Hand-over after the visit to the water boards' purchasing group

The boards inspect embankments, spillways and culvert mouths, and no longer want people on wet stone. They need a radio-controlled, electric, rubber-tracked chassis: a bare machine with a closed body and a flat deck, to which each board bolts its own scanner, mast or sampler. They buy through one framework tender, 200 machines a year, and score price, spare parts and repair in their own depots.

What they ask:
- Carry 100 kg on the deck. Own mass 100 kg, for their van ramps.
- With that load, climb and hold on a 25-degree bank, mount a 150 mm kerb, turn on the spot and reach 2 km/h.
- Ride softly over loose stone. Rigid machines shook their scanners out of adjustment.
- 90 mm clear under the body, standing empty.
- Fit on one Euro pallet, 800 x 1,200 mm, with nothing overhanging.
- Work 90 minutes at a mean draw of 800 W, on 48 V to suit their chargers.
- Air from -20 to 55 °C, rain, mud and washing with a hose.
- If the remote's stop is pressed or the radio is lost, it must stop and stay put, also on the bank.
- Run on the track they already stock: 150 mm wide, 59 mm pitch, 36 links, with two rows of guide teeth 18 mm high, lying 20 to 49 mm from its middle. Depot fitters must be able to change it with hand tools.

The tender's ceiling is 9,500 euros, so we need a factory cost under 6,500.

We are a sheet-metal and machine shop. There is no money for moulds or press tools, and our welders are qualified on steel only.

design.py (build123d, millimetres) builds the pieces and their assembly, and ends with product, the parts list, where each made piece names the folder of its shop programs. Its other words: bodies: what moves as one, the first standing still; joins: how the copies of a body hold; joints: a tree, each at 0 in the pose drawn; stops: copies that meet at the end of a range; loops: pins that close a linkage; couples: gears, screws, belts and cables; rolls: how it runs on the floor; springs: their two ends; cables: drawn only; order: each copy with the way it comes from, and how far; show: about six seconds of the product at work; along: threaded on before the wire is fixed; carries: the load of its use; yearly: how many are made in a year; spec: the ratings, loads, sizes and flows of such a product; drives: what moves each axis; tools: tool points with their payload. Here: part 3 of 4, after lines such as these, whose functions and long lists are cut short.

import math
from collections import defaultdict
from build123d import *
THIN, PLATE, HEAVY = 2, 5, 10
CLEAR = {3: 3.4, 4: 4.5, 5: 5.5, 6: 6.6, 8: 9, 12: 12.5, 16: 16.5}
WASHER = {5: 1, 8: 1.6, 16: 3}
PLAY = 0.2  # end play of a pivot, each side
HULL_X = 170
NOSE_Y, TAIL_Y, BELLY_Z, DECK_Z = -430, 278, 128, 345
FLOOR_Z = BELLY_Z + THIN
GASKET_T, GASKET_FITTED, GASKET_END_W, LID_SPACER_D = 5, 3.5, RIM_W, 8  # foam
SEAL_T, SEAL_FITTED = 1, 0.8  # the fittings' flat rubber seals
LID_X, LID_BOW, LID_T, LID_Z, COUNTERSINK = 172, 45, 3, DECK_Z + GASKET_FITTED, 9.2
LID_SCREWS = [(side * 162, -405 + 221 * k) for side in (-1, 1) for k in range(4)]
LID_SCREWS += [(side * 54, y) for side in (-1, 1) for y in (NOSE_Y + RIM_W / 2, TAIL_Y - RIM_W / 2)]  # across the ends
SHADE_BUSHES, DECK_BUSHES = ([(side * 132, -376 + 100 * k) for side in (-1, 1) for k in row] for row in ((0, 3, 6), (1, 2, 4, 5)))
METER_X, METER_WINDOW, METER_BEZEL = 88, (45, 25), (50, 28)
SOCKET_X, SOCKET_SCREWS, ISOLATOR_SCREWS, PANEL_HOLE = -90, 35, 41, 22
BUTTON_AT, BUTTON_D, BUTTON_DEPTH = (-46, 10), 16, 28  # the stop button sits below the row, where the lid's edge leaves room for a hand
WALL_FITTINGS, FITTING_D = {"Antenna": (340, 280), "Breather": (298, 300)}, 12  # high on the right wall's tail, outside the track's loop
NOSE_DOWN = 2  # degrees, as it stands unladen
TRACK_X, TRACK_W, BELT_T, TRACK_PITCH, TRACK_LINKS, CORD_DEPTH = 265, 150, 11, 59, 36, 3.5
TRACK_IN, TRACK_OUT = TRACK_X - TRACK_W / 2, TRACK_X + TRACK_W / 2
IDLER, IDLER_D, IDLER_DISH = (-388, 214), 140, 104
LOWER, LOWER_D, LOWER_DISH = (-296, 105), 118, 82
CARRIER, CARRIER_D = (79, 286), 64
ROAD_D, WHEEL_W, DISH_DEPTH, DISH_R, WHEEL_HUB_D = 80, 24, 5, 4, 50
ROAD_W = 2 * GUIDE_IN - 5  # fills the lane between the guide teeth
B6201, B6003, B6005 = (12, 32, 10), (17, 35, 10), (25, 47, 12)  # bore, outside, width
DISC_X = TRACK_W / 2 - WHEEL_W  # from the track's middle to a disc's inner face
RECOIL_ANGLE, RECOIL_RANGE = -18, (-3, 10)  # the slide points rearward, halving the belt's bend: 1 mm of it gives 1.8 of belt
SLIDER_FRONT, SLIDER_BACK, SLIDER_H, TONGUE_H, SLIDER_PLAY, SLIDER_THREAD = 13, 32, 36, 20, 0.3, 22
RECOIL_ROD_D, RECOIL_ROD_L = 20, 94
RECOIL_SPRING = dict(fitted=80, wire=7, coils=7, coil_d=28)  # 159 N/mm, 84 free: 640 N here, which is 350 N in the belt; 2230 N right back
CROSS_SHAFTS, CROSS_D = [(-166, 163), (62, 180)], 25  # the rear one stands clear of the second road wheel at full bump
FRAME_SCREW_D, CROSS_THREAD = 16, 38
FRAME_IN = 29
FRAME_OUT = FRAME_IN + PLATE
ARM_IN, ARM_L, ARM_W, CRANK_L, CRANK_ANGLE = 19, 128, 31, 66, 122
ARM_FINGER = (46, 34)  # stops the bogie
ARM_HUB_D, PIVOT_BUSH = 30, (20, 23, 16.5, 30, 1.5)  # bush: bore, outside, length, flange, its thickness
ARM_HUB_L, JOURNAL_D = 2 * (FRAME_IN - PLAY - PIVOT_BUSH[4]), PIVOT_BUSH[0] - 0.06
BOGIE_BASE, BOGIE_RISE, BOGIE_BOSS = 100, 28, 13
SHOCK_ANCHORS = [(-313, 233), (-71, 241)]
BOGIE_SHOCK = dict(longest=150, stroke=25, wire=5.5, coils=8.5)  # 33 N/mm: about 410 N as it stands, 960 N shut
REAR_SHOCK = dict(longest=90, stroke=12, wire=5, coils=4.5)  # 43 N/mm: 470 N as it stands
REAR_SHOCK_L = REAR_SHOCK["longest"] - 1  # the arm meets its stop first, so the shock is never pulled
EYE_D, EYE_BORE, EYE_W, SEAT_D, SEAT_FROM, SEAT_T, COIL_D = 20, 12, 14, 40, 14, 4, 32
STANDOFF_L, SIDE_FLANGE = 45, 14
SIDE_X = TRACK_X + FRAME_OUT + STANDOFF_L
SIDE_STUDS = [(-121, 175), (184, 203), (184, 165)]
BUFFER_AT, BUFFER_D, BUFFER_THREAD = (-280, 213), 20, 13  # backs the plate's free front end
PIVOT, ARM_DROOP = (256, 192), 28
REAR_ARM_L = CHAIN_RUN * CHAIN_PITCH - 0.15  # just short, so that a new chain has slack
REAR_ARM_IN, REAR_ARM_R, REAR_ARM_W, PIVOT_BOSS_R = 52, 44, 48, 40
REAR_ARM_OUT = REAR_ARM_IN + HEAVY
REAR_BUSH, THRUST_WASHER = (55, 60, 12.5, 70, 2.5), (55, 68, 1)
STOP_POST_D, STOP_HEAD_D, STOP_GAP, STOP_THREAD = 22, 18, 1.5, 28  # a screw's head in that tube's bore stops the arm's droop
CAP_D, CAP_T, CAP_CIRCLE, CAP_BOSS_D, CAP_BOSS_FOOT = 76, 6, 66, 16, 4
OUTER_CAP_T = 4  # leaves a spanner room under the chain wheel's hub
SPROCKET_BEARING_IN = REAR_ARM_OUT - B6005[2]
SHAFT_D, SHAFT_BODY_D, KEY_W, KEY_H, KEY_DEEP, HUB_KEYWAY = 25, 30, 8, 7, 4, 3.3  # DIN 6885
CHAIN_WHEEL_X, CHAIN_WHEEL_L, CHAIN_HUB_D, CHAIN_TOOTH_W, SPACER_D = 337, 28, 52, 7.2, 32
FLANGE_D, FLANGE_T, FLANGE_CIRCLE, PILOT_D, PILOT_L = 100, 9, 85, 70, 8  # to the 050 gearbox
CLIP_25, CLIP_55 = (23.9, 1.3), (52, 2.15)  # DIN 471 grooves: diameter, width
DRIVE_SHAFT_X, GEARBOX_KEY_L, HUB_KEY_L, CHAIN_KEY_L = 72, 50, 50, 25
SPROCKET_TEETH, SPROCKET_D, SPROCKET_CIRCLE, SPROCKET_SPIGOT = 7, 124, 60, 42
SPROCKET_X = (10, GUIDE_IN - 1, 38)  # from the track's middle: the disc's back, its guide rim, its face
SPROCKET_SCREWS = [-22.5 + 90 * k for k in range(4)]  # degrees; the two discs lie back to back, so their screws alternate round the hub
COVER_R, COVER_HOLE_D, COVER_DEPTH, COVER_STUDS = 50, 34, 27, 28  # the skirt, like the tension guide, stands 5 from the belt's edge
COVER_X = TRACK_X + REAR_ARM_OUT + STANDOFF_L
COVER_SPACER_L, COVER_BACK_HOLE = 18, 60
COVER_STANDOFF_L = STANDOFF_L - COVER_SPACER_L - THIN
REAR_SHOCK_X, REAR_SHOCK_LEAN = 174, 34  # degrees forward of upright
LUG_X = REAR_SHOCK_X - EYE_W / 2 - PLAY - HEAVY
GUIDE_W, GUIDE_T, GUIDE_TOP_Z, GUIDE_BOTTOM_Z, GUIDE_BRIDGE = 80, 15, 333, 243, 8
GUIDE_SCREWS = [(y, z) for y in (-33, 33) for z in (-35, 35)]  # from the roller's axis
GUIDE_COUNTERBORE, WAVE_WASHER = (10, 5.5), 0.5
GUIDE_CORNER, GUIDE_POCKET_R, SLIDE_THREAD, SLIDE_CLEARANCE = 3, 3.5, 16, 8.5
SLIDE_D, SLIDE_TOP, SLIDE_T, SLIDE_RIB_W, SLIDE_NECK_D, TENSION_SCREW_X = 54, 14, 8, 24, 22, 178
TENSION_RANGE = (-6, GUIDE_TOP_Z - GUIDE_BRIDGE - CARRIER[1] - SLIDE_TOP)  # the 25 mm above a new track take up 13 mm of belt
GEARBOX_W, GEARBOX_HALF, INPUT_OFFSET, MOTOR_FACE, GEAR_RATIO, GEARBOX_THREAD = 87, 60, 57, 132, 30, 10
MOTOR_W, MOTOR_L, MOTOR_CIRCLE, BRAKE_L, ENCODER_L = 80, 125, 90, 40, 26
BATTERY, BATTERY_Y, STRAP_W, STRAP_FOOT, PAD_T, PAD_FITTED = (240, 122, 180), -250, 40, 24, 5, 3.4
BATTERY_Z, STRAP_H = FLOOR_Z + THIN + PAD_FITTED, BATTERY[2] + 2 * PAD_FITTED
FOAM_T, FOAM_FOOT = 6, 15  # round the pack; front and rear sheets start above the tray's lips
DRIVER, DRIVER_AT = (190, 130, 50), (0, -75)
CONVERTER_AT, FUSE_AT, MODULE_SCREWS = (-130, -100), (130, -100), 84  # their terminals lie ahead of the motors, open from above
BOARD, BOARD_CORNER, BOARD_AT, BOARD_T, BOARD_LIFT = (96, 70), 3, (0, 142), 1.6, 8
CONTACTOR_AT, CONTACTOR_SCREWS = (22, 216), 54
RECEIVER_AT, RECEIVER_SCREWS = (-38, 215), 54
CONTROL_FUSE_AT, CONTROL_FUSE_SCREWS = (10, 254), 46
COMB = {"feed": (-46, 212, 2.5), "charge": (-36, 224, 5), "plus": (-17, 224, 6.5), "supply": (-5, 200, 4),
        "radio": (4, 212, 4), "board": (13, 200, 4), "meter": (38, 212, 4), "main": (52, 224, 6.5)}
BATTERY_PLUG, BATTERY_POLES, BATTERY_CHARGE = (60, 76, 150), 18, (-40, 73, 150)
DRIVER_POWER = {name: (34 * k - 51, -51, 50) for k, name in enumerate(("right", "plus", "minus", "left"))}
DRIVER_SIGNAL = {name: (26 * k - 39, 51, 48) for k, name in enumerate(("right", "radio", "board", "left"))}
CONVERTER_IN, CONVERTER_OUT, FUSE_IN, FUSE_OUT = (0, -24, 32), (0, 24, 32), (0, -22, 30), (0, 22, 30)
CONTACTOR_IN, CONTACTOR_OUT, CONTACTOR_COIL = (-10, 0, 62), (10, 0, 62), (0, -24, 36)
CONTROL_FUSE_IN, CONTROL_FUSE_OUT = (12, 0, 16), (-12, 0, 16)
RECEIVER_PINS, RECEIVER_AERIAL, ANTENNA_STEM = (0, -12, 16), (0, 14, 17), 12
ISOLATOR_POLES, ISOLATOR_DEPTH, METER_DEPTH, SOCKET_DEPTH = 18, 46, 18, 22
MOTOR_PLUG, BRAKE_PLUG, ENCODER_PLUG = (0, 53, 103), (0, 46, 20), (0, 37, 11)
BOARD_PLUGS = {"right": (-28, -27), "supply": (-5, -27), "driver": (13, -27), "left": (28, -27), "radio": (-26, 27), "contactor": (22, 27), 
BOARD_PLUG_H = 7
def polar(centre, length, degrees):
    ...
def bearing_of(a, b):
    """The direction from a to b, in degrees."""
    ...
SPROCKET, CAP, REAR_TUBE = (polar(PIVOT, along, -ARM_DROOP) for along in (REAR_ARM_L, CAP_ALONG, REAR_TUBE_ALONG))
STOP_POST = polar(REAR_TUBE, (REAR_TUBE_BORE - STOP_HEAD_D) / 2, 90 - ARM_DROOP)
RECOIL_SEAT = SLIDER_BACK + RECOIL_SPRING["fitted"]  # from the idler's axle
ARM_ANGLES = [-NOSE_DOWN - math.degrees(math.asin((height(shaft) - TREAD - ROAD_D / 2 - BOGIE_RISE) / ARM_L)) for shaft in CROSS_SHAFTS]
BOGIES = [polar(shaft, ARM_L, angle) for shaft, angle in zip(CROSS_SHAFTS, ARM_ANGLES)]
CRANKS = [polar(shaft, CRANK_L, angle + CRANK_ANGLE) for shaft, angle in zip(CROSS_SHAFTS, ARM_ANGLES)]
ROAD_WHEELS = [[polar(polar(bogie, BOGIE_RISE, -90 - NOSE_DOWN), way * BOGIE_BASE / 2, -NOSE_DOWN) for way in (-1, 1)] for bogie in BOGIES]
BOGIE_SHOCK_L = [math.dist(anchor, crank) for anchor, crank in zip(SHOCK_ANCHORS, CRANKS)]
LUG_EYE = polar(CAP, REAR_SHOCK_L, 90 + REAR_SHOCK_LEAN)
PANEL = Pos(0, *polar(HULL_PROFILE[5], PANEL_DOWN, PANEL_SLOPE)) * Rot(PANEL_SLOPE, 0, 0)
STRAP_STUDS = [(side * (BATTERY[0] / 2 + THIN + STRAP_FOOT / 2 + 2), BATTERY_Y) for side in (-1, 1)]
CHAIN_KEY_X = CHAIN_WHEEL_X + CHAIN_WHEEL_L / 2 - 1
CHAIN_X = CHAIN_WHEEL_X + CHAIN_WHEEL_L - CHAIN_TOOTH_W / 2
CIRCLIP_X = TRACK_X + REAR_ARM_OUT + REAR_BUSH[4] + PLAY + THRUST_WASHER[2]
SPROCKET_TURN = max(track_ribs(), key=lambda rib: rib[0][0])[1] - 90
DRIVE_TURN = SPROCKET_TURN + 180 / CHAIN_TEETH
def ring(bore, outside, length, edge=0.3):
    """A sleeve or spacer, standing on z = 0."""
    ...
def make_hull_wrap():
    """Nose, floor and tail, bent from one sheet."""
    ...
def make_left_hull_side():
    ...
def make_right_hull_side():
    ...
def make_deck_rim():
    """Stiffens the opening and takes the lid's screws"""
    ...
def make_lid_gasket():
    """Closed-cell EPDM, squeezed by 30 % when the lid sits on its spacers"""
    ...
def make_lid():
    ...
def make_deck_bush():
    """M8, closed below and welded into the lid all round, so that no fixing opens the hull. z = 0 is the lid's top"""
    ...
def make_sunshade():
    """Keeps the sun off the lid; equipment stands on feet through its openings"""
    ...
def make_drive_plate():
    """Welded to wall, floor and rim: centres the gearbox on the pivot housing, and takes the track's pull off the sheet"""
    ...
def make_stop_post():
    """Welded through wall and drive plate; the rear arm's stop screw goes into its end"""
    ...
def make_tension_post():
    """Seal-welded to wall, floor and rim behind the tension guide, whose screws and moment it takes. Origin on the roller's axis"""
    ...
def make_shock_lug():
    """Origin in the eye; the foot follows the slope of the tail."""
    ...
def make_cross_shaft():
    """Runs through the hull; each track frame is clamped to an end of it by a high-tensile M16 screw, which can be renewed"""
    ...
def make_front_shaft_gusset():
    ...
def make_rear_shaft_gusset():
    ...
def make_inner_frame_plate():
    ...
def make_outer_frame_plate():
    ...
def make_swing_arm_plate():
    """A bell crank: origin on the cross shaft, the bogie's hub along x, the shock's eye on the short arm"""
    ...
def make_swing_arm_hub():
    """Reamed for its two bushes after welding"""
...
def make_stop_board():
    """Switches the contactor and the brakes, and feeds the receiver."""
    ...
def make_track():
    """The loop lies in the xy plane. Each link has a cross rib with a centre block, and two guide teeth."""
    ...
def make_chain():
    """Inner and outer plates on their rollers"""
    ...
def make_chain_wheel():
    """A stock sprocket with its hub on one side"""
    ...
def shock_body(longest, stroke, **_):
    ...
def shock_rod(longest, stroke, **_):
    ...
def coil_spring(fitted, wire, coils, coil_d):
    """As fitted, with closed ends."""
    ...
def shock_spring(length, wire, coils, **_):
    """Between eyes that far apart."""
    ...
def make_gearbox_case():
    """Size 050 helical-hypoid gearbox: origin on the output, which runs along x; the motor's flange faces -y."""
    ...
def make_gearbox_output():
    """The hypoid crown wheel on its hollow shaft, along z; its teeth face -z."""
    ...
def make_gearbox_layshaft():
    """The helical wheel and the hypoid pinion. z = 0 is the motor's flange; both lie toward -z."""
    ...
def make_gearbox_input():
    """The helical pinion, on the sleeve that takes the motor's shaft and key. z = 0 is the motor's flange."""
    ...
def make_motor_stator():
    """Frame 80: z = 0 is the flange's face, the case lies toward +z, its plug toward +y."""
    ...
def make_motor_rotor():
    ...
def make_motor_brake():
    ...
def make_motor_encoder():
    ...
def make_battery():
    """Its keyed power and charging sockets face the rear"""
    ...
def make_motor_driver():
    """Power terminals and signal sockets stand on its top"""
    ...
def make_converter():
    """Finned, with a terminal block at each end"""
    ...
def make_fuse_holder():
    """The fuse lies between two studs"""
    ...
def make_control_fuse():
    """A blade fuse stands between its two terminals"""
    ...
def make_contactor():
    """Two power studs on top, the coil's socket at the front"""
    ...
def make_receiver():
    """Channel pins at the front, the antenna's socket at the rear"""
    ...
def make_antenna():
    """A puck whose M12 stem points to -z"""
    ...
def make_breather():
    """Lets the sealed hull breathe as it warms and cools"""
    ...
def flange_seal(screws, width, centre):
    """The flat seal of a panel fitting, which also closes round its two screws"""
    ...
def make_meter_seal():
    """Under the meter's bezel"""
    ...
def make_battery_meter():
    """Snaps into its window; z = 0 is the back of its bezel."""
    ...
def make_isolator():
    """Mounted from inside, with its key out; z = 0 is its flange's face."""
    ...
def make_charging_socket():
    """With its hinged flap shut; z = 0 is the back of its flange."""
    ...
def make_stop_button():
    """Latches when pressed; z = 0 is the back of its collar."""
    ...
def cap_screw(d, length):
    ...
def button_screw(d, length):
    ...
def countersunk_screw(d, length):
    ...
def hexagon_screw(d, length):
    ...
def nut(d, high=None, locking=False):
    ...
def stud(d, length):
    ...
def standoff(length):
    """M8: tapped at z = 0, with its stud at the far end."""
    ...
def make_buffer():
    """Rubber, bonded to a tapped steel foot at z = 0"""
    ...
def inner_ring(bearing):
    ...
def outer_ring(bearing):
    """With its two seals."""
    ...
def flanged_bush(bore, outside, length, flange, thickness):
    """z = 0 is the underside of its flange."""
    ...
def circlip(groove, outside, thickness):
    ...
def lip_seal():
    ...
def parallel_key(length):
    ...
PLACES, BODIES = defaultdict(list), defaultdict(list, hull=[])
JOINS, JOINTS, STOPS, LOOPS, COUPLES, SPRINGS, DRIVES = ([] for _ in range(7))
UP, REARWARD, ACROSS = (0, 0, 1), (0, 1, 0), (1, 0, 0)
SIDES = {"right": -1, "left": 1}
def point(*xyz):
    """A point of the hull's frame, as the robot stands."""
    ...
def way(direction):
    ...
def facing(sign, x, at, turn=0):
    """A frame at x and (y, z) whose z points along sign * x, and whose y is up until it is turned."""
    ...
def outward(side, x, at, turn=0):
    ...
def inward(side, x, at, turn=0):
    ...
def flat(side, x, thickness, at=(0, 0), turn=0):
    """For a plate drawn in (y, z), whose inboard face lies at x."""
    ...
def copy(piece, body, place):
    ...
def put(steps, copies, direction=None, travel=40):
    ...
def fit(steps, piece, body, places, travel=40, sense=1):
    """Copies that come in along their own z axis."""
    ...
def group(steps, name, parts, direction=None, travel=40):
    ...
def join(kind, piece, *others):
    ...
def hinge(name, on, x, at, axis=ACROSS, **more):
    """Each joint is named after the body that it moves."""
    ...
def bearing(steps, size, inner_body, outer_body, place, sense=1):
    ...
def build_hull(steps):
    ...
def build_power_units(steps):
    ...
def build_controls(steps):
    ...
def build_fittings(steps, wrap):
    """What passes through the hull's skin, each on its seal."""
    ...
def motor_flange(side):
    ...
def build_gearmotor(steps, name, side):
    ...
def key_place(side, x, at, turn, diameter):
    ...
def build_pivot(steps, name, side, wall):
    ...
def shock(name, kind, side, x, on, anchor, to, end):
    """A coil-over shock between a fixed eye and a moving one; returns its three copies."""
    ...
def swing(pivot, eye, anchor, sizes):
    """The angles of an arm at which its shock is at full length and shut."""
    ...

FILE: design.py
def build_rear_arm(steps, name, side, housing):
    arm, sprocket, out = f"{name} rear arm", f"{name} sprocket", (side, 0, 0)
    on_axle = lambda x: outward(side, x, SPROCKET, SPROCKET_TURN)
    hub_parts = []
    put(hub_parts, [copy("Sprocket hub", sprocket, on_axle(TRACK_X))])
    discs = []
    for face, k in ((outward, 1), (inward, -1)):
        place = face(side, TRACK_X + k * SPROCKET_X[0], SPROCKET, SPROCKET_TURN)
        discs += fit(hub_parts, "Sprocket disc", sprocket, [place], 50)
        holes = [place * Pos(*polar((0, 0), SPROCKET_CIRCLE / 2, angle), SPROCKET_X[2] - SPROCKET_X[0]) for angle in SPROCKET_SCREWS]
        fit(hub_parts, "Washer M8", sprocket, holes, 20)
        fit(hub_parts, "Sprocket screw with thread lock", sprocket, [at * Pos(0, 0, WASHER[8]) for at in holes], 65)
    axle_parts = []
    axle = put(axle_parts, [copy("Sprocket axle", sprocket, on_axle(0))])[0]
    fit(axle_parts, "Long key", sprocket, [key_place(side, TRACK_X, SPROCKET, SPROCKET_TURN, SHAFT_BODY_D)], 10)

    parts = []
    tube = put(parts, [copy("Rear arm tube", arm, outward(side, TRACK_X, REAR_TUBE))])[0]
    plates = [put(parts, [copy("Rear arm plate", arm, flat(side, x, HEAVY, PIVOT, -ARM_DROOP))], (side * k, 0, 0), 20)[0]
              for x, k in ((TRACK_X + REAR_ARM_IN, 1), (TRACK_X - REAR_ARM_OUT, -1))]
    join("weld", tube, *plates)
    for plate, face, k in zip(plates, (outward, inward), (1, -1)):
        join("press", plate, *fit(parts, "Rear arm bush", arm, [face(side, TRACK_X + k * REAR_ARM_OUT, PIVOT)]))
    group(parts, f"{name} sprocket", hub_parts, REARWARD, 130)
    group(parts, f"{name} sprocket axle", axle_parts, out, 140)
    for face, k, cap, thickness in ((outward, 1, "Outer bearing cap", OUTER_CAP_T), (inward, -1, "Inner bearing cap", CAP_T)):
        join("press", axle, bearing(parts, 6005, sprocket, arm, face(side, TRACK_X + k * SPROCKET_BEARING_IN, SPROCKET))[0])
        fit(parts, cap, arm, [face(side, TRACK_X + k * REAR_ARM_OUT, CAP, 90 - ARM_DROOP)], 60)  # set for a new chain
        slots = [face(side, TRACK_X + k * (REAR_ARM_OUT + thickness), polar(CAP, CAP_CIRCLE / 2, 45 + 90 * n - ARM_DROOP)) for n in range(4)]
        if k > 0:  # hexagon heads, which a spanner reaches from the side under the cover's back while the chain is on
            fit(parts, "Washer M5", arm, slots, 10)
            fit(parts, "Outer cap screw with thread lock", arm, [at * Pos(0, 0, WASHER[5]) for at in slots], 20)
        else:
            fit(parts, "Cap screw with thread lock", arm, slots, 20)

    copies = shock(f"{name} rear shock", "Rear", side, REAR_SHOCK_X, "hull", LUG_EYE, arm, CAP)
    eye_in, eye_out = REAR_SHOCK_X - EYE_W / 2 - PLAY, REAR_SHOCK_X + EYE_W / 2 + PLAY
    shock_parts = []
    put(shock_parts, copies)
    put(shock_parts, [copy("Eye sleeve", body, outward(side, eye_in, at)) for body, at in (("hull", LUG_EYE), (arm, CAP))], out, 20)
    group(steps, f"{name} rear shock", shock_parts, out, 60)
    fit(steps, "Washer M8", "hull", [outward(side, eye_out, LUG_EYE)], 10)
    fit(steps, "Lug bolt", "hull", [outward(side, eye_out + WASHER[8], LUG_EYE)], 50)
    fit(steps, "Washer M8", "hull", [inward(side, LUG_X, LUG_EYE)], 20)
    fit(steps, "Black lock nut M8", "hull", [inward(side, LUG_X - WASHER[8], LUG_EYE)], 20)
    group(steps, arm, parts, out, 170)
    fit(steps, "Thrust washer", "hull", [outward(side, CIRCLIP_X - THRUST_WASHER[2], PIVOT)])
    join("snap", housing, *fit(steps, "Circlip 55", "hull", [outward(side, CIRCLIP_X, PIVOT)]))
    # From its stop screw to the shut shock the arm takes 15 mm of belt, of the 18 that the sprung idler gives.
    hinge(arm, "hull", side * TRACK_X, PIVOT, range=[0, swing(PIVOT, CAP, LUG_EYE, REAR_SHOCK)[1]])
    STOPS.append({"joint": arm, "at": JOINTS[-1]["range"][1], "between": copies[:2]})
    hinge(sprocket, arm, side * TRACK_X, SPROCKET)
    return discs, tube


def raise_rear_arm(steps, name, side, tube):
    """With the track on, the arm is lifted onto its shock and its stop; returns the places of the cover's studs."""
    arm, eye, back = f"{name} rear arm", REAR_SHOCK_X - EYE_W / 2 - PLAY, TRACK_X + REAR_ARM_OUT + COVER_SPACER_L
    fit(steps, "Washer M8", arm, [inward(side, eye, CAP)], 10)
    fit(steps, "Eye bolt with thread lock", arm, [inward(side, eye - WASHER[8], CAP)])
    stop, = fit(steps, "Stop screw with thread lock", "hull", [outward(side, TRACK_X - REAR_ARM_OUT - STOP_GAP, STOP_POST)], 160)
    STOPS.append({"joint": arm, "at": 0, "between": [tube, stop]})
    studs = [polar(polar(PIVOT, REAR_ARM_L / 2, -ARM_DROOP), k * COVER_STUDS / 2, 90 - ARM_DROOP) for k in (-1, 1)]
    fit(steps, "Cover standoff screw with thread lock", arm, [inward(side, TRACK_X + REAR_ARM_IN, at) for at in studs], 45)
    fit(steps, "Cover spacer", arm, [outward(side, TRACK_X + REAR_ARM_OUT, at) for at in studs])
    put(steps, [copy("Cover back", arm, flat(side, back, THIN, PIVOT, -ARM_DROOP))], (side, 0, 0))
    fit(steps, "Cover standoff", arm, [outward(side, back + THIN, at, -ARM_DROOP) for at in studs], 20)
    return studs


def build_wheel(steps, piece, name, on, side, x, at, direction, travel=40):
    """A wheel with its two bearings and their spacer, made up aside."""
    size, spacer, tread = {"Carrier roller": (6003, "Roller spacer", WHEEL_W), "Road wheel": (6201, "Road wheel spacer", ROAD_W)}.get(piece, (6201, "Bearing spacer", WHEEL_W))
    parts, gap = [], tread / 2 - (B6003 if size == 6003 else B6201)[2]
    face, back = (outward, inward) if x >= TRACK_X else (inward, outward)
    k = 1 if x >= TRACK_X else -1
    disc = put(parts, [copy(piece, name, face(side, x, at))])[0]
    join("press", disc, bearing(parts, size, on, name, back(side, x - k * gap, at))[1])
    fit(parts, spacer, on, [face(side, x - k * gap, at)], 20)
    join("press", disc, bearing(parts, size, on, name, face(side, x + k * gap, at))[1])
    group(steps, name, parts, direction, travel)
    hinge(name, on, side * x, at)
    return disc

def build_swing_arm(steps, name, side, k):
    """A swing arm with its bogie and its shock; returns the road wheels."""
    which = ("front", "rear")[k]
    arm, bogie, out, back = f"{name} {which} swing arm", f"{name} {which} bogie", (side, 0, 0), (-side, 0, 0)
    shaft, pivot, angle = CROSS_SHAFTS[k], BOGIES[k], ARM_ANGLES[k]
    hinge(arm, "hull", side * TRACK_X, shaft, range=swing(shaft, CRANKS[k], SHOCK_ANCHORS[k], BOGIE_SHOCK))
    arm_range = JOINTS[-1]["range"]
    parts = []
    plates = put(parts, [copy("Swing arm plate", arm, flat(side, TRACK_X - ARM_IN - PLATE, PLATE, shaft, angle))])
    hubs = fit(parts, "Swing arm hub", arm, [outward(side, TRACK_X - ARM_HUB_L / 2, at) for at in (shaft, pivot)], 20)
    plates = plates + put(parts, [copy("Swing arm plate", arm, flat(side, TRACK_X + ARM_IN, PLATE, shaft, angle))], out, 20)
    for hub in hubs:
        join("weld", hub, *plates)
    for face, n in ((outward, 1), (inward, -1)):
        for hub, bush in zip(hubs, fit(parts, "Pivot bush", arm, [face(side, TRACK_X + n * ARM_HUB_L / 2, at) for at in (shaft, pivot)], 20)):
            join("press", hub, bush)
    fit(parts, "Pivot sleeve", "hull", [outward(side, TRACK_X - FRAME_IN, shaft)], 65)
    fit(parts, "Bogie sleeve", bogie, [outward(side, TRACK_X - FRAME_IN, pivot)], 65)

    shock_parts = []
    copies = put(shock_parts, shock(f"{name} {which} bogie shock", f"{which.title()} bogie", side, TRACK_X, "hull", SHOCK_ANCHORS[k], arm, CRANKS[k]))
    STOPS.extend({"joint": arm, "at": at, "between": copies[:2]} for at in arm_range)
    for face, n in ((outward, 1), (inward, -1)):
        for piece, body, at in (("Crank collar", arm, CRANKS[k]), ("Anchor collar", "hull", SHOCK_ANCHORS[k])):
            fit(shock_parts, piece, body, [face(side, TRACK_X + n * (EYE_W / 2 + PLAY), at)], 15)
    group(parts, f"{name} {which} bogie shock", shock_parts, UP)
    fit(parts, "Crank bolt", arm, [outward(side, TRACK_X + ARM_IN + PLATE, CRANKS[k])], 65)
    fit(parts, "Lock nut M8", arm, [inward(side, TRACK_X - ARM_IN - PLATE, CRANKS[k])], 20)

    bogie_parts = []
    put(bogie_parts, [copy("Bogie plate", bogie, flat(side, TRACK_X + FRAME_IN, PLATE, pivot, -NOSE_DOWN))])
    fit(bogie_parts, "Bogie bolt", bogie, [outward(side, TRACK_X + FRAME_OUT, at) for at in ROAD_WHEELS[k]], 95)
    spacers = fit(bogie_parts, "Bogie spacer", bogie, [inward(side, TRACK_X + FRAME_IN, at) for at in ROAD_WHEELS[k]], 90)
    wheels = [(wheel_name := f"{name} road wheel {2 * k + n + 1}", build_wheel(bogie_parts, "Road wheel", wheel_name, bogie, side, TRACK_X, at, back, 80))
              for n, at in enumerate(ROAD_WHEELS[k])]
    fit(bogie_parts, "Bogie spacer", bogie, [inward(side, TRACK_X - ROAD_W / 2, at) for at in ROAD_WHEELS[k]], 50)
    put(bogie_parts, [copy("Bogie plate", bogie, flat(side, TRACK_X - FRAME_OUT, PLATE, pivot, -NOSE_DOWN))], back)
    fit(bogie_parts, "Lock nut M12", bogie, [inward(side, TRACK_X - FRAME_OUT, at) for at in ROAD_WHEELS[k]], 30)
    group(parts, bogie, bogie_parts, (0, 0, -1), 60)
    fit(parts, "Bogie bolt", bogie, [outward(side, TRACK_X + FRAME_OUT, pivot)], 95)
    fit(parts, "Lock nut M12", bogie, [inward(side, TRACK_X - FRAME_OUT, pivot)], 30)
    # The bogie rocks until a spacer meets the arm's edge or its finger.
    reach, spread = math.hypot(BOGIE_BASE / 2, BOGIE_RISE), math.degrees(math.atan2(BOGIE_RISE, BOGIE_BASE / 2))
    tilt = -NOSE_DOWN - angle
    low = spread - math.degrees(math.asin((ARM_W / 2 + 9) / reach) + math.asin((22 - ARM_W / 2) / ARM_L))
    high = spread + bearing_of((0, 0), ARM_FINGER) - 2 * math.degrees(math.asin(17 / 2 / reach))
    # Rocking lifts the arm. At full bump and full rock at once, wheel 2 still clears the rear swing arm's hub by 4, and wheel 4 the pivot housing by 13.
    hinge(bogie, arm, side * TRACK_X, pivot, range=[-low - tilt, high - tilt], after={arm: 10})
    STOPS.extend({"joint": bogie, "at": at, "between": [spacer, plates[1]]} for at, spacer in zip(JOINTS[-1]["range"], spacers))
    group(steps, arm, parts, out, 60)
    return wheels


def build_recoil(steps, name, side):
    """The idler's slider with its rod, spring and seat, laid into the inner frame plate."""
    parts, slide, x = [], f"{name} idler slide", side * TRACK_X
    along = lambda length: Pos(x, *polar(IDLER, length, RECOIL_ANGLE)) * Rot(RECOIL_ANGLE - 90, 0, 0)
    slider = put(parts, [copy("Idler slider", slide, along(0))])[0]
    fit(parts, "Recoil rod", slide, [along(SLIDER_BACK)], 20)
    fit(parts, "Rod screw with thread lock", slide, [along(SLIDER_BACK + RECOIL_ROD_L)], 120)
    spring, = fit(parts, "Recoil spring", "hull", [along(SLIDER_BACK)], 120)
    fit(parts, "Spring seat", "hull", [along(RECOIL_SEAT)])
    group(steps, f"{name} recoil", parts, (side, 0, 0))
    JOINTS.append({"name": slide, "type": "slide", "on": "hull", "moves": slide, "at": point(x, *IDLER), "axis": way((0, *polar((0, 0), 1, RECOIL_ANGLE))), "range": RECOIL_RANGE})
    SPRINGS.append({"copy": spring, "from": ["hull", point(x, *polar(IDLER, RECOIL_SEAT, RECOIL_ANGLE))], "to": [slide, point(x, *polar(IDLER, SLIDER_BACK, RECOIL_ANGLE))]})
    return slide, slider


def build_track_frame(steps, name, side):
    """Made up aside with all its wheels, then screwed to the cross shafts."""
    parts, out, wheels = [], (side, 0, 0), []
    plate = put(parts, [copy("Inner frame plate", "hull", flat(side, TRACK_X - FRAME_OUT, PLATE))])[0]
    for k in range(2):
        wheels += build_swing_arm(parts, name, side, k)
    slide, slider = build_recoil(parts, name, side)
    STOPS.extend({"joint": slide, "at": at, "between": [slider, plate]} for at in RECOIL_RANGE)
    fit(parts, "Bogie sleeve", "hull", [outward(side, TRACK_X - FRAME_IN, LOWER)])
    outer_parts = []
    put(outer_parts, [copy("Outer frame plate", "hull", flat(side, TRACK_X + FRAME_IN, PLATE))])
    fit(outer_parts, "Standoff", "hull", [outward(side, TRACK_X + FRAME_OUT, at) for at in SIDE_STUDS], 20)
    fit(outer_parts, "Buffer", "hull", [outward(side, TRACK_X + FRAME_OUT, BUFFER_AT)], 20)
    fit(outer_parts, "Side standoff screw with thread lock", "hull", [inward(side, TRACK_X + FRAME_IN, at) for at in SIDE_STUDS + [BUFFER_AT]], 20)
    group(parts, f"{name} outer frame plate", outer_parts, out)
    fit(parts, "Anchor bolt", "hull", [outward(side, TRACK_X + FRAME_OUT, at) for at in SHOCK_ANCHORS], 85)
    fit(parts, "Lock nut M8", "hull", [inward(side, TRACK_X - FRAME_OUT, at) for at in SHOCK_ANCHORS], 20)
    for piece, what, on, at in (("Idler disc", "idler", slide, IDLER), ("Lower disc", "lower wheel", "hull", LOWER)):
        fit(parts, "Wheel axle", on, [outward(side, TRACK_X, at)], 130)
        for face, n, where in ((outward, 1, "outer"), (inward, -1, "inner")):
            joint = f"{name} {where} {what}"
            fit(parts, "Wheel spacer", on, [face(side, TRACK_X + n * FRAME_OUT, at)], 60)
            wheels.append((joint, build_wheel(parts, piece, joint, on, side, TRACK_X + n * (DISC_X + WHEEL_W / 2), at, (side * n, 0, 0), 45)))
            fit(parts, "Lock nut M12", on, [face(side, TRACK_X + n * TRACK_W / 2, at)], 20)
    group(steps, f"{name} track frame", parts, out, 160)
    fit(steps, "Washer M16", "hull", [outward(side, TRACK_X + FRAME_OUT, at) for at in CROSS_SHAFTS], 30)
    fit(steps, "Frame screw with thread lock", "hull", [outward(side, TRACK_X + FRAME_OUT + WASHER[16], at) for at in CROSS_SHAFTS], 110)  # class 12.9 at 90 N m, on bare steel
    return wheels


def build_tensioner(steps, name, side):
    parts, slide, screw = [], f"{name} tensioner", f"{name} tension screw"
    upright = lambda z: Pos(side * TENSION_SCREW_X, CARRIER[0], z)
    guide = put(parts, [copy("Tension guide", "hull", outward(side, HULL_X, CARRIER))])[0]
    axle, = fit(parts, "Tension axle", slide, [outward(side, HULL_X, CARRIER)], 175, -1)
    fit(parts, "Tension washer", "hull", [upright(GUIDE_TOP_Z)], 10)
    bolt, = fit(parts, "Tension screw", screw, [upright(GUIDE_TOP_Z + WASHER[8])], 105)
    # The nut under the guide is locked to the screw as its collar, and the wave washer brakes both: a key in the screw's head is all that setting takes.
    brake, = fit(parts, "Wave washer", "hull", [upright(GUIDE_BOTTOM_Z - WAVE_WASHER)], 20, -1)
    collar, = fit(parts, "Collar nut with thread lock", screw, [upright(GUIDE_BOTTOM_Z - WAVE_WASHER) * Rot(180, 0, 90)], 20)
    group(steps, f"{name} tension guide", parts, (side, 0, 0))
    fit(steps, "Guide screw with thread lock", "hull", [outward(side, HULL_X + GUIDE_T - GUIDE_COUNTERBORE[1], (CARRIER[0] + y, CARRIER[1] + z)) for y, z in GUIDE_SCREWS])
    JOINTS.append({"name": slide, "type": "slide", "on": "hull", "moves": slide, "at": point(side * TENSION_SCREW_X, *CARRIER), "axis": way(UP), "range": TENSION_RANGE})
    hinge(screw, "hull", side * TENSION_SCREW_X, (CARRIER[0], GUIDE_TOP_Z), UP, range=[-360 / 1.25 * mm for mm in TENSION_RANGE[::-1]], holds_by=[brake, collar])
    COUPLES.append({"follows": slide, "drive": screw, "ratio": -1.25 / 360, "between": [axle, bolt]})
    STOPS.extend({"joint": slide, "at": at, "between": [axle, guide]} for at in TENSION_RANGE)


def build_carrier_roller(steps, name, side, where):
    """The inner one goes on before the track frame, the outer one after it."""
    slide, joint, n = f"{name} tensioner", f"{name} {where} carrier roller", 1 if where == "outer" else -1
    roller = build_wheel(steps, "Carrier roller", joint, slide, side, TRACK_X + n * (DISC_X + WHEEL_W / 2), CARRIER, (side, 0, 0), 155)
    if where == "inner":
        fit(steps, "Roller tube", slide, [outward(side, TRACK_X - DISC_X, CARRIER)], 130)
    else:
        fit(steps, "Roller washer", slide, [outward(side, TRACK_OUT, CARRIER)], 10)
        fit(steps, "Roller screw with thread lock", slide, [outward(side, TRACK_OUT + 2, CARRIER)], 20)
    return [(joint, roller)]


def build_chain_drive(steps, name, side):
    drive, sprocket, chain_wheels = f"{name} drive", f"{name} sprocket", []
    fit(steps, "Chain wheel spacer", sprocket, [outward(side, TRACK_X + REAR_ARM_OUT, SPROCKET)])
    for body, at, turn in ((drive, PIVOT, DRIVE_TURN), (sprocket, SPROCKET, SPROCKET_TURN)):
        steps.append({"put": [copy("Short key", body, place := key_place(side, CHAIN_KEY_X, at, turn, SHAFT_D))], "path": [way(tuple(Plane(place).z_dir * 4.2)), way((side * 40, 0, 0))]})
        chain_wheels += fit(steps, "Chain wheel", body, [outward(side, CHAIN_WHEEL_X, at, turn)])
        fit(steps, "End washer", body, [outward(side, CHAIN_WHEEL_X + CHAIN_WHEEL_L, at)], 10)
        fit(steps, "End screw with thread lock", body, [outward(side, CHAIN_WHEEL_X + CHAIN_WHEEL_L + 2.5, at)], 20)
    chain = copy("Chain", f"{name} rear arm", facing(1, side * CHAIN_X, PIVOT, -ARM_DROOP))
    steps.append({"put": [chain], "in_place": "opened"})  # at its connecting link
    COUPLES.append({"follows": sprocket, "drive": drive, "between": chain_wheels[::-1], "belt": chain})


def build_guards(steps, name, side, studs):
    arm, parts = f"{name} rear arm", []
    put(steps, [copy(f"{name.title()} side plate", "hull", facing(side, side * SIDE_X, (0, 0)))], (side, 0, 0))
    face = put(parts, [copy("Cover face", arm, flat(side, COVER_X, THIN, PIVOT, -ARM_DROOP))])[0]
    join("weld", face, *put(parts, [copy("Cover skirt", arm, flat(side, COVER_X - COVER_DEPTH, COVER_DEPTH, PIVOT, -ARM_DROOP))], (-side, 0, 0), 20))  # TIG, dressed
    group(steps, f"{name} chain cover", parts, (side, 0, 0), 50)
    for body, x, places in (("hull", SIDE_X + THIN, SIDE_STUDS), (arm, COVER_X + THIN, studs)):
        fit(steps, "Washer M8", body, [outward(side, x, at) for at in places], 20)
        fit(steps, "Black lock nut M8", body, [outward(side, x + WASHER[8], at) for at in places], 20)


def build_side(steps, name, side, housing):
    discs, tube = build_rear_arm(steps, name, side, housing)
    wheels = build_carrier_roller(steps, name, side, "inner") + build_track_frame(steps, name, side) + build_carrier_roller(steps, name, side, "outer")
    track = copy("Track", "hull", facing(1, side * TRACK_X, (0, 0)))
    steps.append({"put": [track], "in_place": "wound"})
    studs = raise_rear_arm(steps, name, side, tube)
    for joint, disc in wheels:
        COUPLES.append({"follows": joint, "drive": f"{name} sprocket", "between": [disc, discs["inner" in joint]], "belt": track})
    build_chain_drive(steps, name, side)
    build_guards(steps, name, side, studs)


def build_battery_and_lid(steps, rim):
    tray, = fit(steps, "Battery tray", "hull", [Pos(0, BATTERY_Y, FLOOR_Z)], 230)
    join("glue", tray, *fit(steps, "Battery pad", "hull", [Pos(0, BATTERY_Y, FLOOR_Z + THIN)], 230))
    pack_parts, half = [], BATTERY[1] / 2
    on_pack = lambda y: Pos(0, BATTERY_Y + y, BATTERY_Z) * Plane.XZ.location
    pack = put(pack_parts, [copy("Battery", "hull", Pos(0, BATTERY_Y, BATTERY_Z))])[0]
    join("glue", pack, *put(pack_parts, [copy("Pack foam hoop", "hull", on_pack(y)) for y in (-STRAP_W / 2 - 1, half)], UP, 200))
    join("glue", pack, *fit(pack_parts, "Front pack foam", "hull", [on_pack(-half)], 20))
    join("glue", pack, *fit(pack_parts, "Rear pack foam", "hull", [on_pack(half + FOAM_T)], 20, -1))
    group(steps, "battery", pack_parts, UP, 230)
    parts = []
    strap = put(parts, [copy("Battery strap", "hull", Pos(0, BATTERY_Y, FLOOR_Z + THIN))])[0]
    join("glue", strap, *fit(parts, "Battery pad", "hull", [Pos(0, BATTERY_Y, BATTERY_Z + BATTERY[2] + PAD_FITTED - PAD_T)], 20, -1))
    group(steps, "battery strap", parts, UP, 230)
    fit(steps, "Lock nut M5", "hull", [Pos(*at, FLOOR_Z + 2 * THIN) for at in STRAP_STUDS], 15)
    join("glue", rim, *fit(steps, "Lid gasket", "hull", [Pos(0, 0, DECK_Z)], 10))
    fit(steps, "Lid spacer", "hull", [Pos(*at, DECK_Z) for at in LID_SCREWS], 10)
    lid_parts, top = [], LID_Z + LID_T
    lid = put(lid_parts, [copy("Lid", "hull", Pos(0, 0, LID_Z))])[0]
    join("weld", lid, *fit(lid_parts, "Deck bush", "hull", [Pos(*at, top) for at in SHADE_BUSHES + DECK_BUSHES], 20))
    group(steps, "lid", lid_parts, UP, 20)
    fit(steps, "Lid screw with thread lock", "hull", [Pos(*at, LID_Z + LID_T - (COUNTERSINK - 2.24 * 4) / 2) for at in LID_SCREWS], 20)
    fit(steps, "Cover spacer", "hull", [Pos(*at, top) for at in SHADE_BUSHES], 10)
    fit(steps, "Sunshade", "hull", [Pos(0, 0, top + COVER_SPACER_L)], 20)
    fit(steps, "Shade screw with thread lock", "hull", [Pos(*at, top + COVER_SPACER_L + THIN) for at in SHADE_BUSHES])


def build_robot():
    steps = []
    wrap, walls, rim = build_hull(steps)
    for name, side in SIDES.items():
        build_tensioner(steps, name, side)
    build_power_units(steps)
    housings = {}
    for name, side in SIDES.items():
        build_gearmotor(steps, name, side)
        housings[name] = build_pivot(steps, name, side, walls[name])
    build_controls(steps)
    build_fittings(steps, wrap)
    for name, side in SIDES.items():
        build_side(steps, name, side, housings[name])
    build_battery_and_lid(steps, rim)
    return steps


# ---- Wiring, all inside the hull
def cable(d, colour, *route):
    """Straight runs between the points of its route, with bends of over three diameters' radius."""
    route = [Vector(at) for at in route]
    runs = [(b - a).normalized() for a, b in zip(route, route[1:])]
    through = [(route[0], runs[0])]
    for corner, before, after in zip(route[1:], runs, runs[1:]):
        leg = 3.4 * d * math.tan(math.radians(before.get_angle(after)) / 2)
        through += [(corner - before * leg, before), (corner + after * leg, after)]
    through.append((route[-1], runs[-1]))
    return {"d": d, "finish": f"{colour} rubber", "through": [["hull", point(*at), way(run)] for at, run in through]}


def arch(d, colour, start, end, z, *via):
    """Up from one terminal, level at that height by way of some (x, y), and down to the other."""
    return cable(d, colour, start, *[(x, y, z) for x, y in ((start.X, start.Y), *via, (end.X, end.Y))], end)


def wiring():
    on_floor = lambda at, terminal, lift=0: Vector(*at, FLOOR_Z + lift) + terminal
    driver_power, driver_signal = ({name: on_floor(DRIVER_AT, at) for name, at in row.items()} for row in (DRIVER_POWER, DRIVER_SIGNAL))
    board = {name: on_floor(BOARD_AT, (*at, BOARD_T + BOARD_PLUG_H), BOARD_LIFT) for name, at in BOARD_PLUGS.items()}
    plus, minus = (Vector(k * BATTERY_POLES / 2, BATTERY_Y, BATTERY_Z) + BATTERY_PLUG for k in (1, -1))
    charge = Vector(0, BATTERY_Y, BATTERY_Z) + BATTERY_CHARGE
    fuse_in, fuse_out = (on_floor(FUSE_AT, at) for at in (FUSE_IN, FUSE_OUT))
    converter_in, converter_out = (on_floor(CONVERTER_AT, at) for at in (CONVERTER_IN, CONVERTER_OUT))
    contactor_in, contactor_out, coil = (on_floor(CONTACTOR_AT, at, THIN) for at in (CONTACTOR_IN, CONTACTOR_OUT, CONTACTOR_COIL))
    pins, aerial = (on_floor(RECEIVER_AT, at, BOARD_LIFT) for at in (RECEIVER_PINS, RECEIVER_AERIAL))
    control_in, control_out = (on_floor(CONTROL_FUSE_AT, at, BOARD_LIFT) for at in (CONTROL_FUSE_IN, CONTROL_FUSE_OUT))
    antenna = Vector(ANTENNA_STEM - SEAL_FITTED - HULL_X, *WALL_FITTINGS["Antenna"])
    behind_panel = lambda x, depth: (PANEL * Pos(x, 0, -depth)).position
    switch_in, switch_out = ([behind_panel(k * ISOLATOR_POLES / 2, THIN + SEAL_FITTED + ISOLATOR_DEPTH + more) for more in (lead, 0)] for k, lead in ((1, 57), (-1, 40)))
    socket, meter = ([behind_panel(x, depth - SEAL_FITTED + more) for more in (15, 0)] for x, depth in ((SOCKET_X, SOCKET_DEPTH), (METER_X, METER_DEPTH)))
    power, wire, twin = 6.5, 2.5, 4  # 10 mm2; 0.75 mm2; 2 x 0.5 mm2
    button = [(PANEL * Pos(*BUTTON_AT, SEAL_FITTED - BUTTON_DEPTH - more)).position for more in (20, 0)]
    low, high = FLOOR_Z + 64, PIVOT[1] + INPUT_OFFSET + 64  # the levels at which the runs that miss the comb cross the hull
    tap = contactor_in + (0, 5, -4)

    def lane(name, *places):
        """Points at that cable's level in the comb: each a y in line with its slot, or an (x, y) beside it."""
        x, z, _ = COMB[name]
        return [(*at, z) if isinstance(at, tuple) else (x, at, z) for at in places]

    def combed(name, colour, start, end, *places):
        """Up from one terminal, through the comb, and down to the other."""
        return cable(COMB[name][2], colour, start, *lane(name, (start.X, start.Y), *places, (end.X, end.Y)), end)

    cables = [
        cable(power, "red", plus, (plus.X, fuse_in.Y, plus.Z), (fuse_in.X, fuse_in.Y, plus.Z), fuse_in),
        cable(power, "red", fuse_out, *lane("main", (fuse_out.X, fuse_out.Y), fuse_out.Y, 235), *switch_in),
        cable(power, "red", contactor_in, (contactor_in.X, contactor_in.Y, switch_out[0].Z), *switch_out),
        combed("plus", "red", contactor_out, driver_power["plus"], 126),
        cable(power, "black", minus, minus + (0, 24, 0), driver_power["minus"] + (0, 0, 70), driver_power["minus"]),
        cable(COMB["charge"][2], "black", charge, charge + (0, 60, 0), *lane("charge", (-28, -50), (-28, 10), 40, 150), (-56, 270, charge.Z), *socket),
        cable(wire, "red", tap, (control_in.X, control_in.Y, tap.Z), control_in),
        combed("feed", "red", control_out, converter_in + (10, 0, 0), (-54, control_out.Y), (-54, 166), 126, -104),
        arch(wire, "black", driver_power["minus"] + (8, 5, 0), converter_in, low, (-40, -117), (-122, -108)),
        cable(twin, "grey", converter_in - (10, 0, 0), converter_in + (-10, 0, 76), (24, -90, converter_in.Z + 76), *lane("meter", (24, 0), 40, 126),
              (COMB["meter"][0], 170, meter[0].Z), *meter),
        combed("supply", "grey", converter_out, board["supply"], converter_out.Y),
        cable(twin, "grey", board["contactor"], (coil.X, board["contactor"].Y, coil.Z), coil),
        cable(twin, "grey", board["stop"], (board["stop"].X, board["stop"].Y, button[0].Z), *button),
        combed("board", "grey", board["driver"], driver_signal["board"]),
        arch(3, "grey", board["radio"], pins + (6, 0, 0), low - 22),
        combed("radio", "grey", pins - (6, 0, 0), driver_signal["radio"], 136, 30),
        cable(3, "black", aerial, (aerial.X, aerial.Y, low - 10), (aerial.X, antenna.Y - 20, low - 10), (aerial.X, antenna.Y, antenna.Z - 30), (aerial.X, antenna.Y, antenna.Z), antenna),
    ]
    for name, side in SIDES.items():
        motor, brake, encoder = ((motor_flange(side) * Pos(0, 0, z) * Pos(at)).position for z, at in ((0, MOTOR_PLUG), (MOTOR_L, BRAKE_PLUG), (MOTOR_L + BRAKE_L, ENCODER_PLUG)))
        cables += [arch(9, "orange", driver_power[name], motor, high + 24, (motor.X, -60)), arch(twin, "grey", board[name], brake, high + 4),
                   arch(5, "green", driver_signal[name], encoder, high)]
    return cables


ORDER = build_robot()


def copies(piece, shape):
    return [place * shape for place in PLACES[piece]]


if __name__ == "__main__":
    assembly = Compound(children=[
        *copies("Hull wrap", make_hull_wrap()),  # Hull wrap
        *copies("Left hull side", make_left_hull_side()),  # Left hull side
        *copies("Right hull side", make_right_hull_side()),  # Right hull side
        *copies("Deck rim", make_deck_rim()),  # Deck rim
        *copies("Drive plate", make_drive_plate()),  # Drive plate
        *copies("Stop post", make_stop_post()),  # Stop post
        *copies("Tension post", make_tension_post()),  # Tension post
        *copies("Shock lug", make_shock_lug()),  # Shock lug
        *copies("Cross shaft", make_cross_shaft()),  # Cross shaft
        *copies("Deck bush", make_deck_bush()),  # Deck bush
        *copies("Sunshade", make_sunshade()),  # Sunshade
        *copies("Lid", make_lid()),  # Lid
        *copies("Lid gasket", make_lid_gasket()),  # Lid gasket
        *copies("Inner frame plate", make_inner_frame_plate()),  # Inner frame plate
        *copies("Outer frame plate", make_outer_frame_plate()),  # Outer frame plate
        *copies("Swing arm plate", make_swing_arm_plate()),  # Swing arm plate
        *copies("Swing arm hub", make_swing_arm_hub()),  # Swing arm hub
        *copies("Bogie plate", make_bogie_plate()),  # Bogie plate
        *copies("Pivot sleeve", make_pivot_sleeve()),  # Pivot sleeve
        *copies("Bogie sleeve", make_bogie_sleeve()),  # Bogie sleeve
        *copies("Wheel spacer", make_wheel_spacer()),  # Wheel spacer
        *copies("Bogie spacer", make_bogie_spacer()),  # Bogie spacer
        *copies("Idler slider", make_idler_slider()),  # Idler slider
        *copies("Recoil rod", make_recoil_rod()),  # Recoil rod
        *copies("Spring seat", make_spring_seat()),  # Spring seat
        *copies("Crank collar", make_crank_collar()),  # Crank collar
        *copies("Anchor collar", make_anchor_collar()),  # Anchor collar
        *copies("Eye sleeve", make_eye_sleeve()),  # Eye sleeve
        *copies("Idler disc", make_idler_disc()),  # Idler disc
        *copies("Lower disc", make_lower_disc()),  # Lower disc
        *copies("Road wheel", make_road_wheel()),  # Road wheel
        *copies("Carrier roller", make_carrier_roller()),  # Carrier roller
        *copies("Bearing spacer", make_bearing_spacer()),  # Bearing spacer
        *copies("Road wheel spacer", make_road_wheel_spacer()),  # Road wheel spacer
        *copies("Wheel axle", make_wheel_axle()),  # Wheel axle
        *copies("Tension guide", make_tension_guide()),  # Tension guide
        *copies("Tension axle", make_tension_axle()),  # Tension axle
        *copies("Roller tube", make_roller_tube()),  # Roller tube
        *copies("Roller spacer", make_roller_spacer()),  # Roller spacer
        *copies("Pivot housing", make_pivot_housing()),  # Pivot housing
        *copies("Drive shaft", make_drive_shaft()),  # Drive shaft
        *copies("Sprocket axle", make_sprocket_axle()),  # Sprocket axle
        *copies("Drive shaft spacer", make_drive_shaft_spacer()),  # Drive shaft spacer
        *copies("Chain wheel spacer", make_chain_wheel_spacer()),  # Chain wheel spacer
        *copies("Rear arm plate", make_rear_arm_plate()),  # Rear arm plate
        *copies("Rear arm tube", make_rear_arm_tube()),  # Rear arm tube
        *copies("Outer bearing cap", make_outer_bearing_cap()),  # Outer bearing cap
        *copies("Inner bearing cap", make_inner_bearing_cap()),  # Inner bearing cap
        *copies("Sprocket hub", make_sprocket_hub()),  # Sprocket hub
        *copies("Sprocket disc", make_sprocket_disc()),  # Sprocket disc
        *copies("Cover face", make_cover_face()),  # Cover face
        *copies("Cover skirt", make_cover_skirt()),  # Cover skirt
        *copies("Cover back", make_cover_back()),  # Cover back
        *copies("Cover spacer", make_cover_spacer()),  # Cover spacer
        *copies("Left side plate", make_left_side_plate()),  # Left side plate
        *copies("Right side plate", make_right_side_plate()),  # Right side plate
        *copies("Battery tray", make_battery_tray()),  # Battery tray
        *copies("Battery strap", make_battery_strap()),  # Battery strap
        *copies("Battery pad", make_battery_pad()),  # Battery pad
        *copies("Front pack foam", make_front_pack_foam()),  # Front pack foam
        *copies("Rear pack foam", make_rear_pack_foam()),  # Rear pack foam
        *copies("Pack foam hoop", make_pack_foam_hoop()),  # Pack foam hoop
        *copies("Equipment plate", make_equipment_plate()),  # Equipment plate
        *copies("Cable comb", make_cable_comb()),  # Cable comb
        *copies("Stop board", make_stop_board()),  # Stop board
        *copies("Front shaft gusset", make_front_shaft_gusset()),  # Front shaft gusset
        *copies("Rear shaft gusset", make_rear_shaft_gusset()),  # Rear shaft gusset
        *copies("Track", make_track()),  # Track
        *copies("Chain", make_chain()),  # Chain
        *copies("Chain wheel", make_chain_wheel()),  # Chain wheel
        *copies("Rear shock body", shock_body(**REAR_SHOCK)),  # Rear shock body
        *copies("Rear shock rod", shock_rod(**REAR_SHOCK)),  # Rear shock rod
        *copies("Rear shock spring", shock_spring(REAR_SHOCK_L, **REAR_SHOCK)),  # Rear shock spring
        *copies("Recoil spring", coil_spring(**RECOIL_SPRING)),  # Recoil spring
        *copies("Bogie shock body", shock_body(**BOGIE_SHOCK)),  # Bogie shock body
        *copies("Bogie shock rod", shock_rod(**BOGIE_SHOCK)),  # Bogie shock rod
        *copies("Front bogie shock spring", shock_spring(BOGIE_SHOCK_L[0], **BOGIE_SHOCK)),  # Front bogie shock spring
        *copies("Rear bogie shock spring", shock_spring(BOGIE_SHOCK_L[1], **BOGIE_SHOCK)),  # Rear bogie shock spring
        *copies("Gearbox case", make_gearbox_case()),  # Gearbox case
        *copies("Gearbox output", make_gearbox_output()),  # Gearbox output
        *copies("Gearbox layshaft", make_gearbox_layshaft()),  # Gearbox layshaft
        *copies("Gearbox input", make_gearbox_input()),  # Gearbox input
        *copies("Motor stator", make_motor_stator()),  # Motor stator
        *copies("Motor rotor", make_motor_rotor()),  # Motor rotor
        *copies("Motor brake", make_motor_brake()),  # Motor brake
        *copies("Motor encoder", make_motor_encoder()),  # Motor encoder
        *copies("Battery", make_battery()),  # Battery
        *copies("Motor driver", make_motor_driver()),  # Motor driver
        *copies("Converter", make_converter()),  # Converter

        *copies("Fuse holder", make_fuse_holder()),  # Fuse holder
        *copies("Control fuse", make_control_fuse()),  # Control fuse
        *copies("Contactor", make_contactor()),  # Contactor
        *copies("Radio receiver", make_receiver()),  # Radio receiver
        *copies("Antenna", make_antenna()),  # Antenna
        *copies("Breather", make_breather()),  # Breather
        *copies("Wall seal", ring(FITTING_D, 17, SEAL_T, 0)),  # Wall seal
        *copies("Meter seal", make_meter_seal()),  # Meter seal
        *copies("Isolator seal", flange_seal(ISOLATOR_SCREWS, 14, 34)),  # Isolator seal
        *copies("Socket seal", flange_seal(SOCKET_SCREWS, 11, 28)),  # Socket seal
        *copies("Battery meter", make_battery_meter()),  # Battery meter
        *copies("Isolator", make_isolator()),  # Isolator
        *copies("Charging socket", make_charging_socket()),  # Charging socket
        *copies("Stop button", make_stop_button()),  # Stop button
        *copies("Stop seal", ring(BUTTON_D, 26, SEAL_T, 0)),  # Stop seal
        *copies("Stop nut", ring(BUTTON_D, 22, 4, 0)),  # Stop nut
        *copies("Bearing 6201 inner ring", inner_ring(B6201)),  # Bearing 6201 inner ring
        *copies("Bearing 6201 outer ring", outer_ring(B6201)),  # Bearing 6201 outer ring
        *copies("Bearing 6003 inner ring", inner_ring(B6003)),  # Bearing 6003 inner ring
        *copies("Bearing 6003 outer ring", outer_ring(B6003)),  # Bearing 6003 outer ring
        *copies("Bearing 6005 inner ring", inner_ring(B6005)),  # Bearing 6005 inner ring
        *copies("Bearing 6005 outer ring", outer_ring(B6005)),  # Bearing 6005 outer ring
        *copies("Pivot bush", flanged_bush(*PIVOT_BUSH)),  # Pivot bush
        *copies("Rear arm bush", flanged_bush(*REAR_BUSH)),  # Rear arm bush
        *copies("Shaft seal", lip_seal()),  # Shaft seal
        *copies("Circlip 25", circlip(CLIP_25[0], 30, 1.2)),  # Circlip 25
        *copies("Circlip 55", circlip(CLIP_55[0], 63, 2)),  # Circlip 55
        *copies("Long key", parallel_key(HUB_KEY_L)),  # Long key
        *copies("Short key", parallel_key(CHAIN_KEY_L)),  # Short key
        *copies("Standoff", standoff(STANDOFF_L)),  # Standoff
        *copies("Cover standoff", standoff(COVER_STANDOFF_L)),  # Cover standoff
        *copies("Buffer", make_buffer()),  # Buffer
        *copies("Lid spacer", ring(CLEAR[4], LID_SPACER_D, GASKET_FITTED, 0)),  # Lid spacer
        *copies("Lid screw with thread lock", countersunk_screw(4, 12)),  # Lid screw with thread lock
        *copies("Clinch stud", stud(5, 16)),  # Clinch stud
        *copies("Clinch standoff", ring(3, 4.2, BOARD_LIFT, 0)),  # Clinch standoff
        *copies("Board screw with nylon patch", cap_screw(3, 8)),  # Board screw with nylon patch
        *copies("Motor screw with thread lock", cap_screw(6, 16)),  # Motor screw with thread lock
        *copies("Guide screw with thread lock", cap_screw(5, 20)),  # Guide screw with thread lock
        *copies("Housing screw with thread lock", button_screw(8, 20)),  # Housing screw with thread lock
        *copies("Gearbox screw with thread lock", button_screw(8, 30)),  # Gearbox screw with thread lock
        *copies("Sprocket screw with thread lock", button_screw(8, 45)),  # Sprocket screw with thread lock
        *copies("Eye bolt with thread lock", cap_screw(8, 30)),  # Eye bolt with thread lock
        *copies("Crank bolt", cap_screw(8, 60)),  # Crank bolt
        *copies("Anchor bolt", cap_screw(8, 80)),  # Anchor bolt
        *copies("Roller screw with thread lock", cap_screw(8, 16)),  # Roller screw with thread lock
        *copies("Bogie bolt", cap_screw(12, 90)),  # Bogie bolt
        *copies("Rod screw with thread lock", cap_screw(12, 110)),  # Rod screw with thread lock
        *copies("Stop screw with thread lock", cap_screw(12, 20)),  # Stop screw with thread lock
        *copies("Frame screw with thread lock", cap_screw(FRAME_SCREW_D, 100)),  # Frame screw with thread lock
        *copies("Panel screw with nylon patch", button_screw(4, 10)),  # Panel screw with nylon patch
        *copies("Socket and comb screw", button_screw(4, 12)),  # Socket and comb screw
        *copies("Cap screw with thread lock", button_screw(5, 16)),  # Cap screw with thread lock
        *copies("Outer cap screw with thread lock", hexagon_screw(5, 12)),  # Outer cap screw with thread lock
        *copies("Side standoff screw with thread lock", button_screw(8, 16)),  # Side standoff screw with thread lock
        *copies("Cover standoff screw with thread lock", button_screw(8, 40)),  # Cover standoff screw with thread lock
        *copies("End screw with thread lock", button_screw(8, 16)),  # End screw with thread lock
        *copies("Lug bolt", button_screw(8, 45)),  # Lug bolt
        *copies("Shade screw with thread lock", button_screw(8, 30)),  # Shade screw with thread lock
        *copies("Lock nut M4", nut(4, locking=True)),  # Lock nut M4
        *copies("Lock nut M5", nut(5, locking=True)),  # Lock nut M5
        *copies("Lock nut M8", nut(8, locking=True)),  # Lock nut M8
        *copies("Lock nut M12", nut(12, locking=True)),  # Lock nut M12
        *copies("Tension screw", cap_screw(8, 100)),  # Tension screw
        *copies("Black lock nut M8", nut(8, locking=True)),  # Black lock nut M8
        *copies("Collar nut with thread lock", nut(8)),  # Collar nut with thread lock
        *copies("Fitting nut", nut(12, 6)),  # Fitting nut
        *copies("Wave washer", ring(8.4, 15, WAVE_WASHER, 0)),  # Wave washer
        *copies("Washer M5", ring(5.3, 10, WASHER[5], 0)),  # Washer M5
        *copies("Washer M8", ring(8.4, 16, WASHER[8], 0)),  # Washer M8
        *copies("Washer M16", ring(17, 30, WASHER[16], 0)),  # Washer M16
        *copies("Tension washer", ring(8.4, 15, WASHER[8], 0)),  # Tension washer
        *copies("Roller washer", ring(8.4, 24, 2, 0)),  # Roller washer
        *copies("End washer", ring(8.4, 32, 2.5, 0)),  # End washer
        *copies("Thrust washer", ring(*THRUST_WASHER, 0)),  # Thrust washer
    ])


def made(folder, material, finish, **more):
    return {"folder": folder, "material": material, "finish": finish, **more}


def unit(name, finish, material, grams, **more):
    return {"bought": name, "finish": finish, "material": material, "grams": grams, **more}


def thread(d, pitch, start, end, male=False):
    return {"male": male, "d": d, "pitch": pitch, "from": start, "to": end}


def standoff_threads(length):
    return [thread(8, 1.25, (0, 0, 0), (0, 0, 16)), thread(8, 1.25, (0, 0, length), (0, 0, length + 16), male=True)]


RED, ZINC, BLACK_STEEL, NYLON = "#d2202f paint", "zinc steel", "blackened steel", "#232426 plastic"
WHITE = "#f2f3f0 paint"  # on hull, lid and sunshade, against the sun
GEARBOX = "helical-hypoid gearbox KM050, two stages, 30:1, efficiency 0.92, hollow shaft 25"
MOTOR = "brushless servo motor 48 V 750 W, 2.4 N m, 3000 rpm, with 24 V spring brake 3.2 N m and encoder"
REAR_DAMPER = "coil-over shock absorber, 90 between eyes, stroke 12, spring 43 N/mm, free length 64"
BOGIE_DAMPER = "coil-over shock absorber, 150 between eyes, stroke 25, spring 33 N/mm, free length 118"
GEARBOX_THREADS = [thread(8, 1.25, (k * GEARBOX_W / 2, *at), (k * (GEARBOX_W / 2 - GEARBOX_THREAD), *at))
                   for k in (-1, 1) for at in (polar((0, 0), FLANGE_CIRCLE / 2, 45 + 90 * n) for n in range(4))]
GEARBOX_THREADS += [thread(6, 1, (x, -MOTOR_FACE, z), (x, 12 - MOTOR_FACE, z)) for x, z in (polar((0, INPUT_OFFSET), MOTOR_CIRCLE / 2, 45 + 90 * n) for n in range(4))]
TENSION_NUT = thread(8, 1.25, *[(0, y, TENSION_SCREW_X - HULL_X) for y in (SLIDE_TOP, SLIDE_TOP - SLIDE_THREAD)])
FITTING_THREAD = thread(FITTING_D, 1.5, (0, 0, 0), (0, 0, -ANTENNA_STEM), male=True)


def driving(right, left, seconds, **suspension):
    turn = 360 / (SPROCKET_TEETH * TRACK_PITCH)
    sprung = {f"{side} {part.replace('_', ' ')}": angle for side in SIDES for part, angle in suspension.items()}
    return {"move": {"roll": (right + left) / 2, "right drive": right * turn, "left drive": left * turn, **sprung}, "seconds": seconds}


product = {
    "name": "Electric rubber tracked robot chassis",
    "yearly": 200,
    "pieces": {
        "Hull wrap": made("hull_wrap", "mild steel S235", WHITE),
        "Left hull side": made("left_hull_side", "mild steel S235", WHITE),
        "Right hull side": made("right_hull_side", "mild steel S235", WHITE),
        "Deck rim": made("deck_rim", "structural steel S355", WHITE),
        "Drive plate": made("drive_plate", "mild steel S235", WHITE),
        "Stop post": made("stop_post", "structural steel S355", WHITE),
        "Tension post": made("tension_post", "structural steel S355", WHITE),
        "Shock lug": made("shock_lug", "mild steel S235", WHITE),
        "Cross shaft": made("cross_shaft", "structural steel S355", WHITE),
        "Lid": made("lid", "structural steel S355", WHITE),
        "Deck bush": made("deck_bush", "structural steel S355", WHITE),
        "Sunshade": made("sunshade", "aluminium 5052-H32", WHITE),
        "Lid gasket": made("lid_gasket", "foam", "black rubber"),
        "Inner frame plate": made("inner_frame_plate", "structural steel S355", RED),
        "Outer frame plate": made("outer_frame_plate", "structural steel S355", RED),
        "Swing arm plate": made("swing_arm_plate", "structural steel S355", RED),
        "Swing arm hub": made("swing_arm_hub", "structural steel S355", RED),
        "Bogie plate": made("bogie_plate", "structural steel S355", RED),
        "Pivot sleeve": made("pivot_sleeve", "stainless steel 420", "stainless steel"),
        "Bogie sleeve": made("bogie_sleeve", "stainless steel 420", "stainless steel"),
        "Wheel spacer": made("wheel_spacer", "free-cutting steel 11SMnPb30", RED),
        "Bogie spacer": made("bogie_spacer", "free-cutting steel 11SMnPb30", RED),
        "Idler slider": made("idler_slider", "aluminium 7075-T6", "black anodised"),
        "Recoil rod": made("recoil_rod", "free-cutting steel 11SMnPb30", ZINC),
        "Spring seat": made("spring_seat", "structural steel S355", ZINC),
        "Crank collar": made("crank_collar", "free-cutting steel 11SMnPb30", ZINC),
        "Anchor collar": made("anchor_collar", "free-cutting steel 11SMnPb30", ZINC),
        "Eye sleeve": made("eye_sleeve", "free-cutting steel 11SMnPb30", ZINC),
        "Idler disc": made("idler_disc", "PA6", NYLON),
        "Lower disc": made("lower_disc", "PA6", NYLON),
        "Road wheel": made("road_wheel", "PA6", NYLON),
        "Carrier roller": made("carrier_roller", "PA6", NYLON),
        "Bearing spacer": made("bearing_spacer", "free-cutting steel 11SMnPb30", ZINC),
        "Road wheel spacer": made("road_wheel_spacer", "free-cutting steel 11SMnPb30", ZINC),
        "Wheel axle": made("wheel_axle", "alloy steel 42CrMo4", BLACK_STEEL),
        "Tension guide": made("tension_guide", "aluminium 7075-T6", RED),
        "Tension axle": made("tension_axle", "alloy steel 42CrMo4", BLACK_STEEL, threads=[TENSION_NUT]),
        "Roller tube": made("roller_tube", "free-cutting steel 11SMnPb30", BLACK_STEEL),
        "Roller spacer": made("roller_spacer", "free-cutting steel 11SMnPb30", ZINC),
        "Pivot housing": made("pivot_housing", "steel C45", "nickel"),
        "Drive shaft": made("drive_shaft", "alloy steel 42CrMo4", BLACK_STEEL),
        "Sprocket axle": made("sprocket_axle", "alloy steel 42CrMo4", BLACK_STEEL),
        "Drive shaft spacer": made("drive_shaft_spacer", "free-cutting steel 11SMnPb30", ZINC),
        "Chain wheel spacer": made("chain_wheel_spacer", "free-cutting steel 11SMnPb30", ZINC),
        "Rear arm plate": made("rear_arm_plate", "structural steel S355", RED),
        "Rear arm tube": made("rear_arm_tube", "structural steel S355", RED),
        "Outer bearing cap": made("outer_bearing_cap", "aluminium 7075-T6", "black anodised"),
        "Inner bearing cap": made("inner_bearing_cap", "aluminium 7075-T6", "black anodised"),
        "Sprocket hub": made("sprocket_hub", "aluminium 6061-T6", "black anodised"),
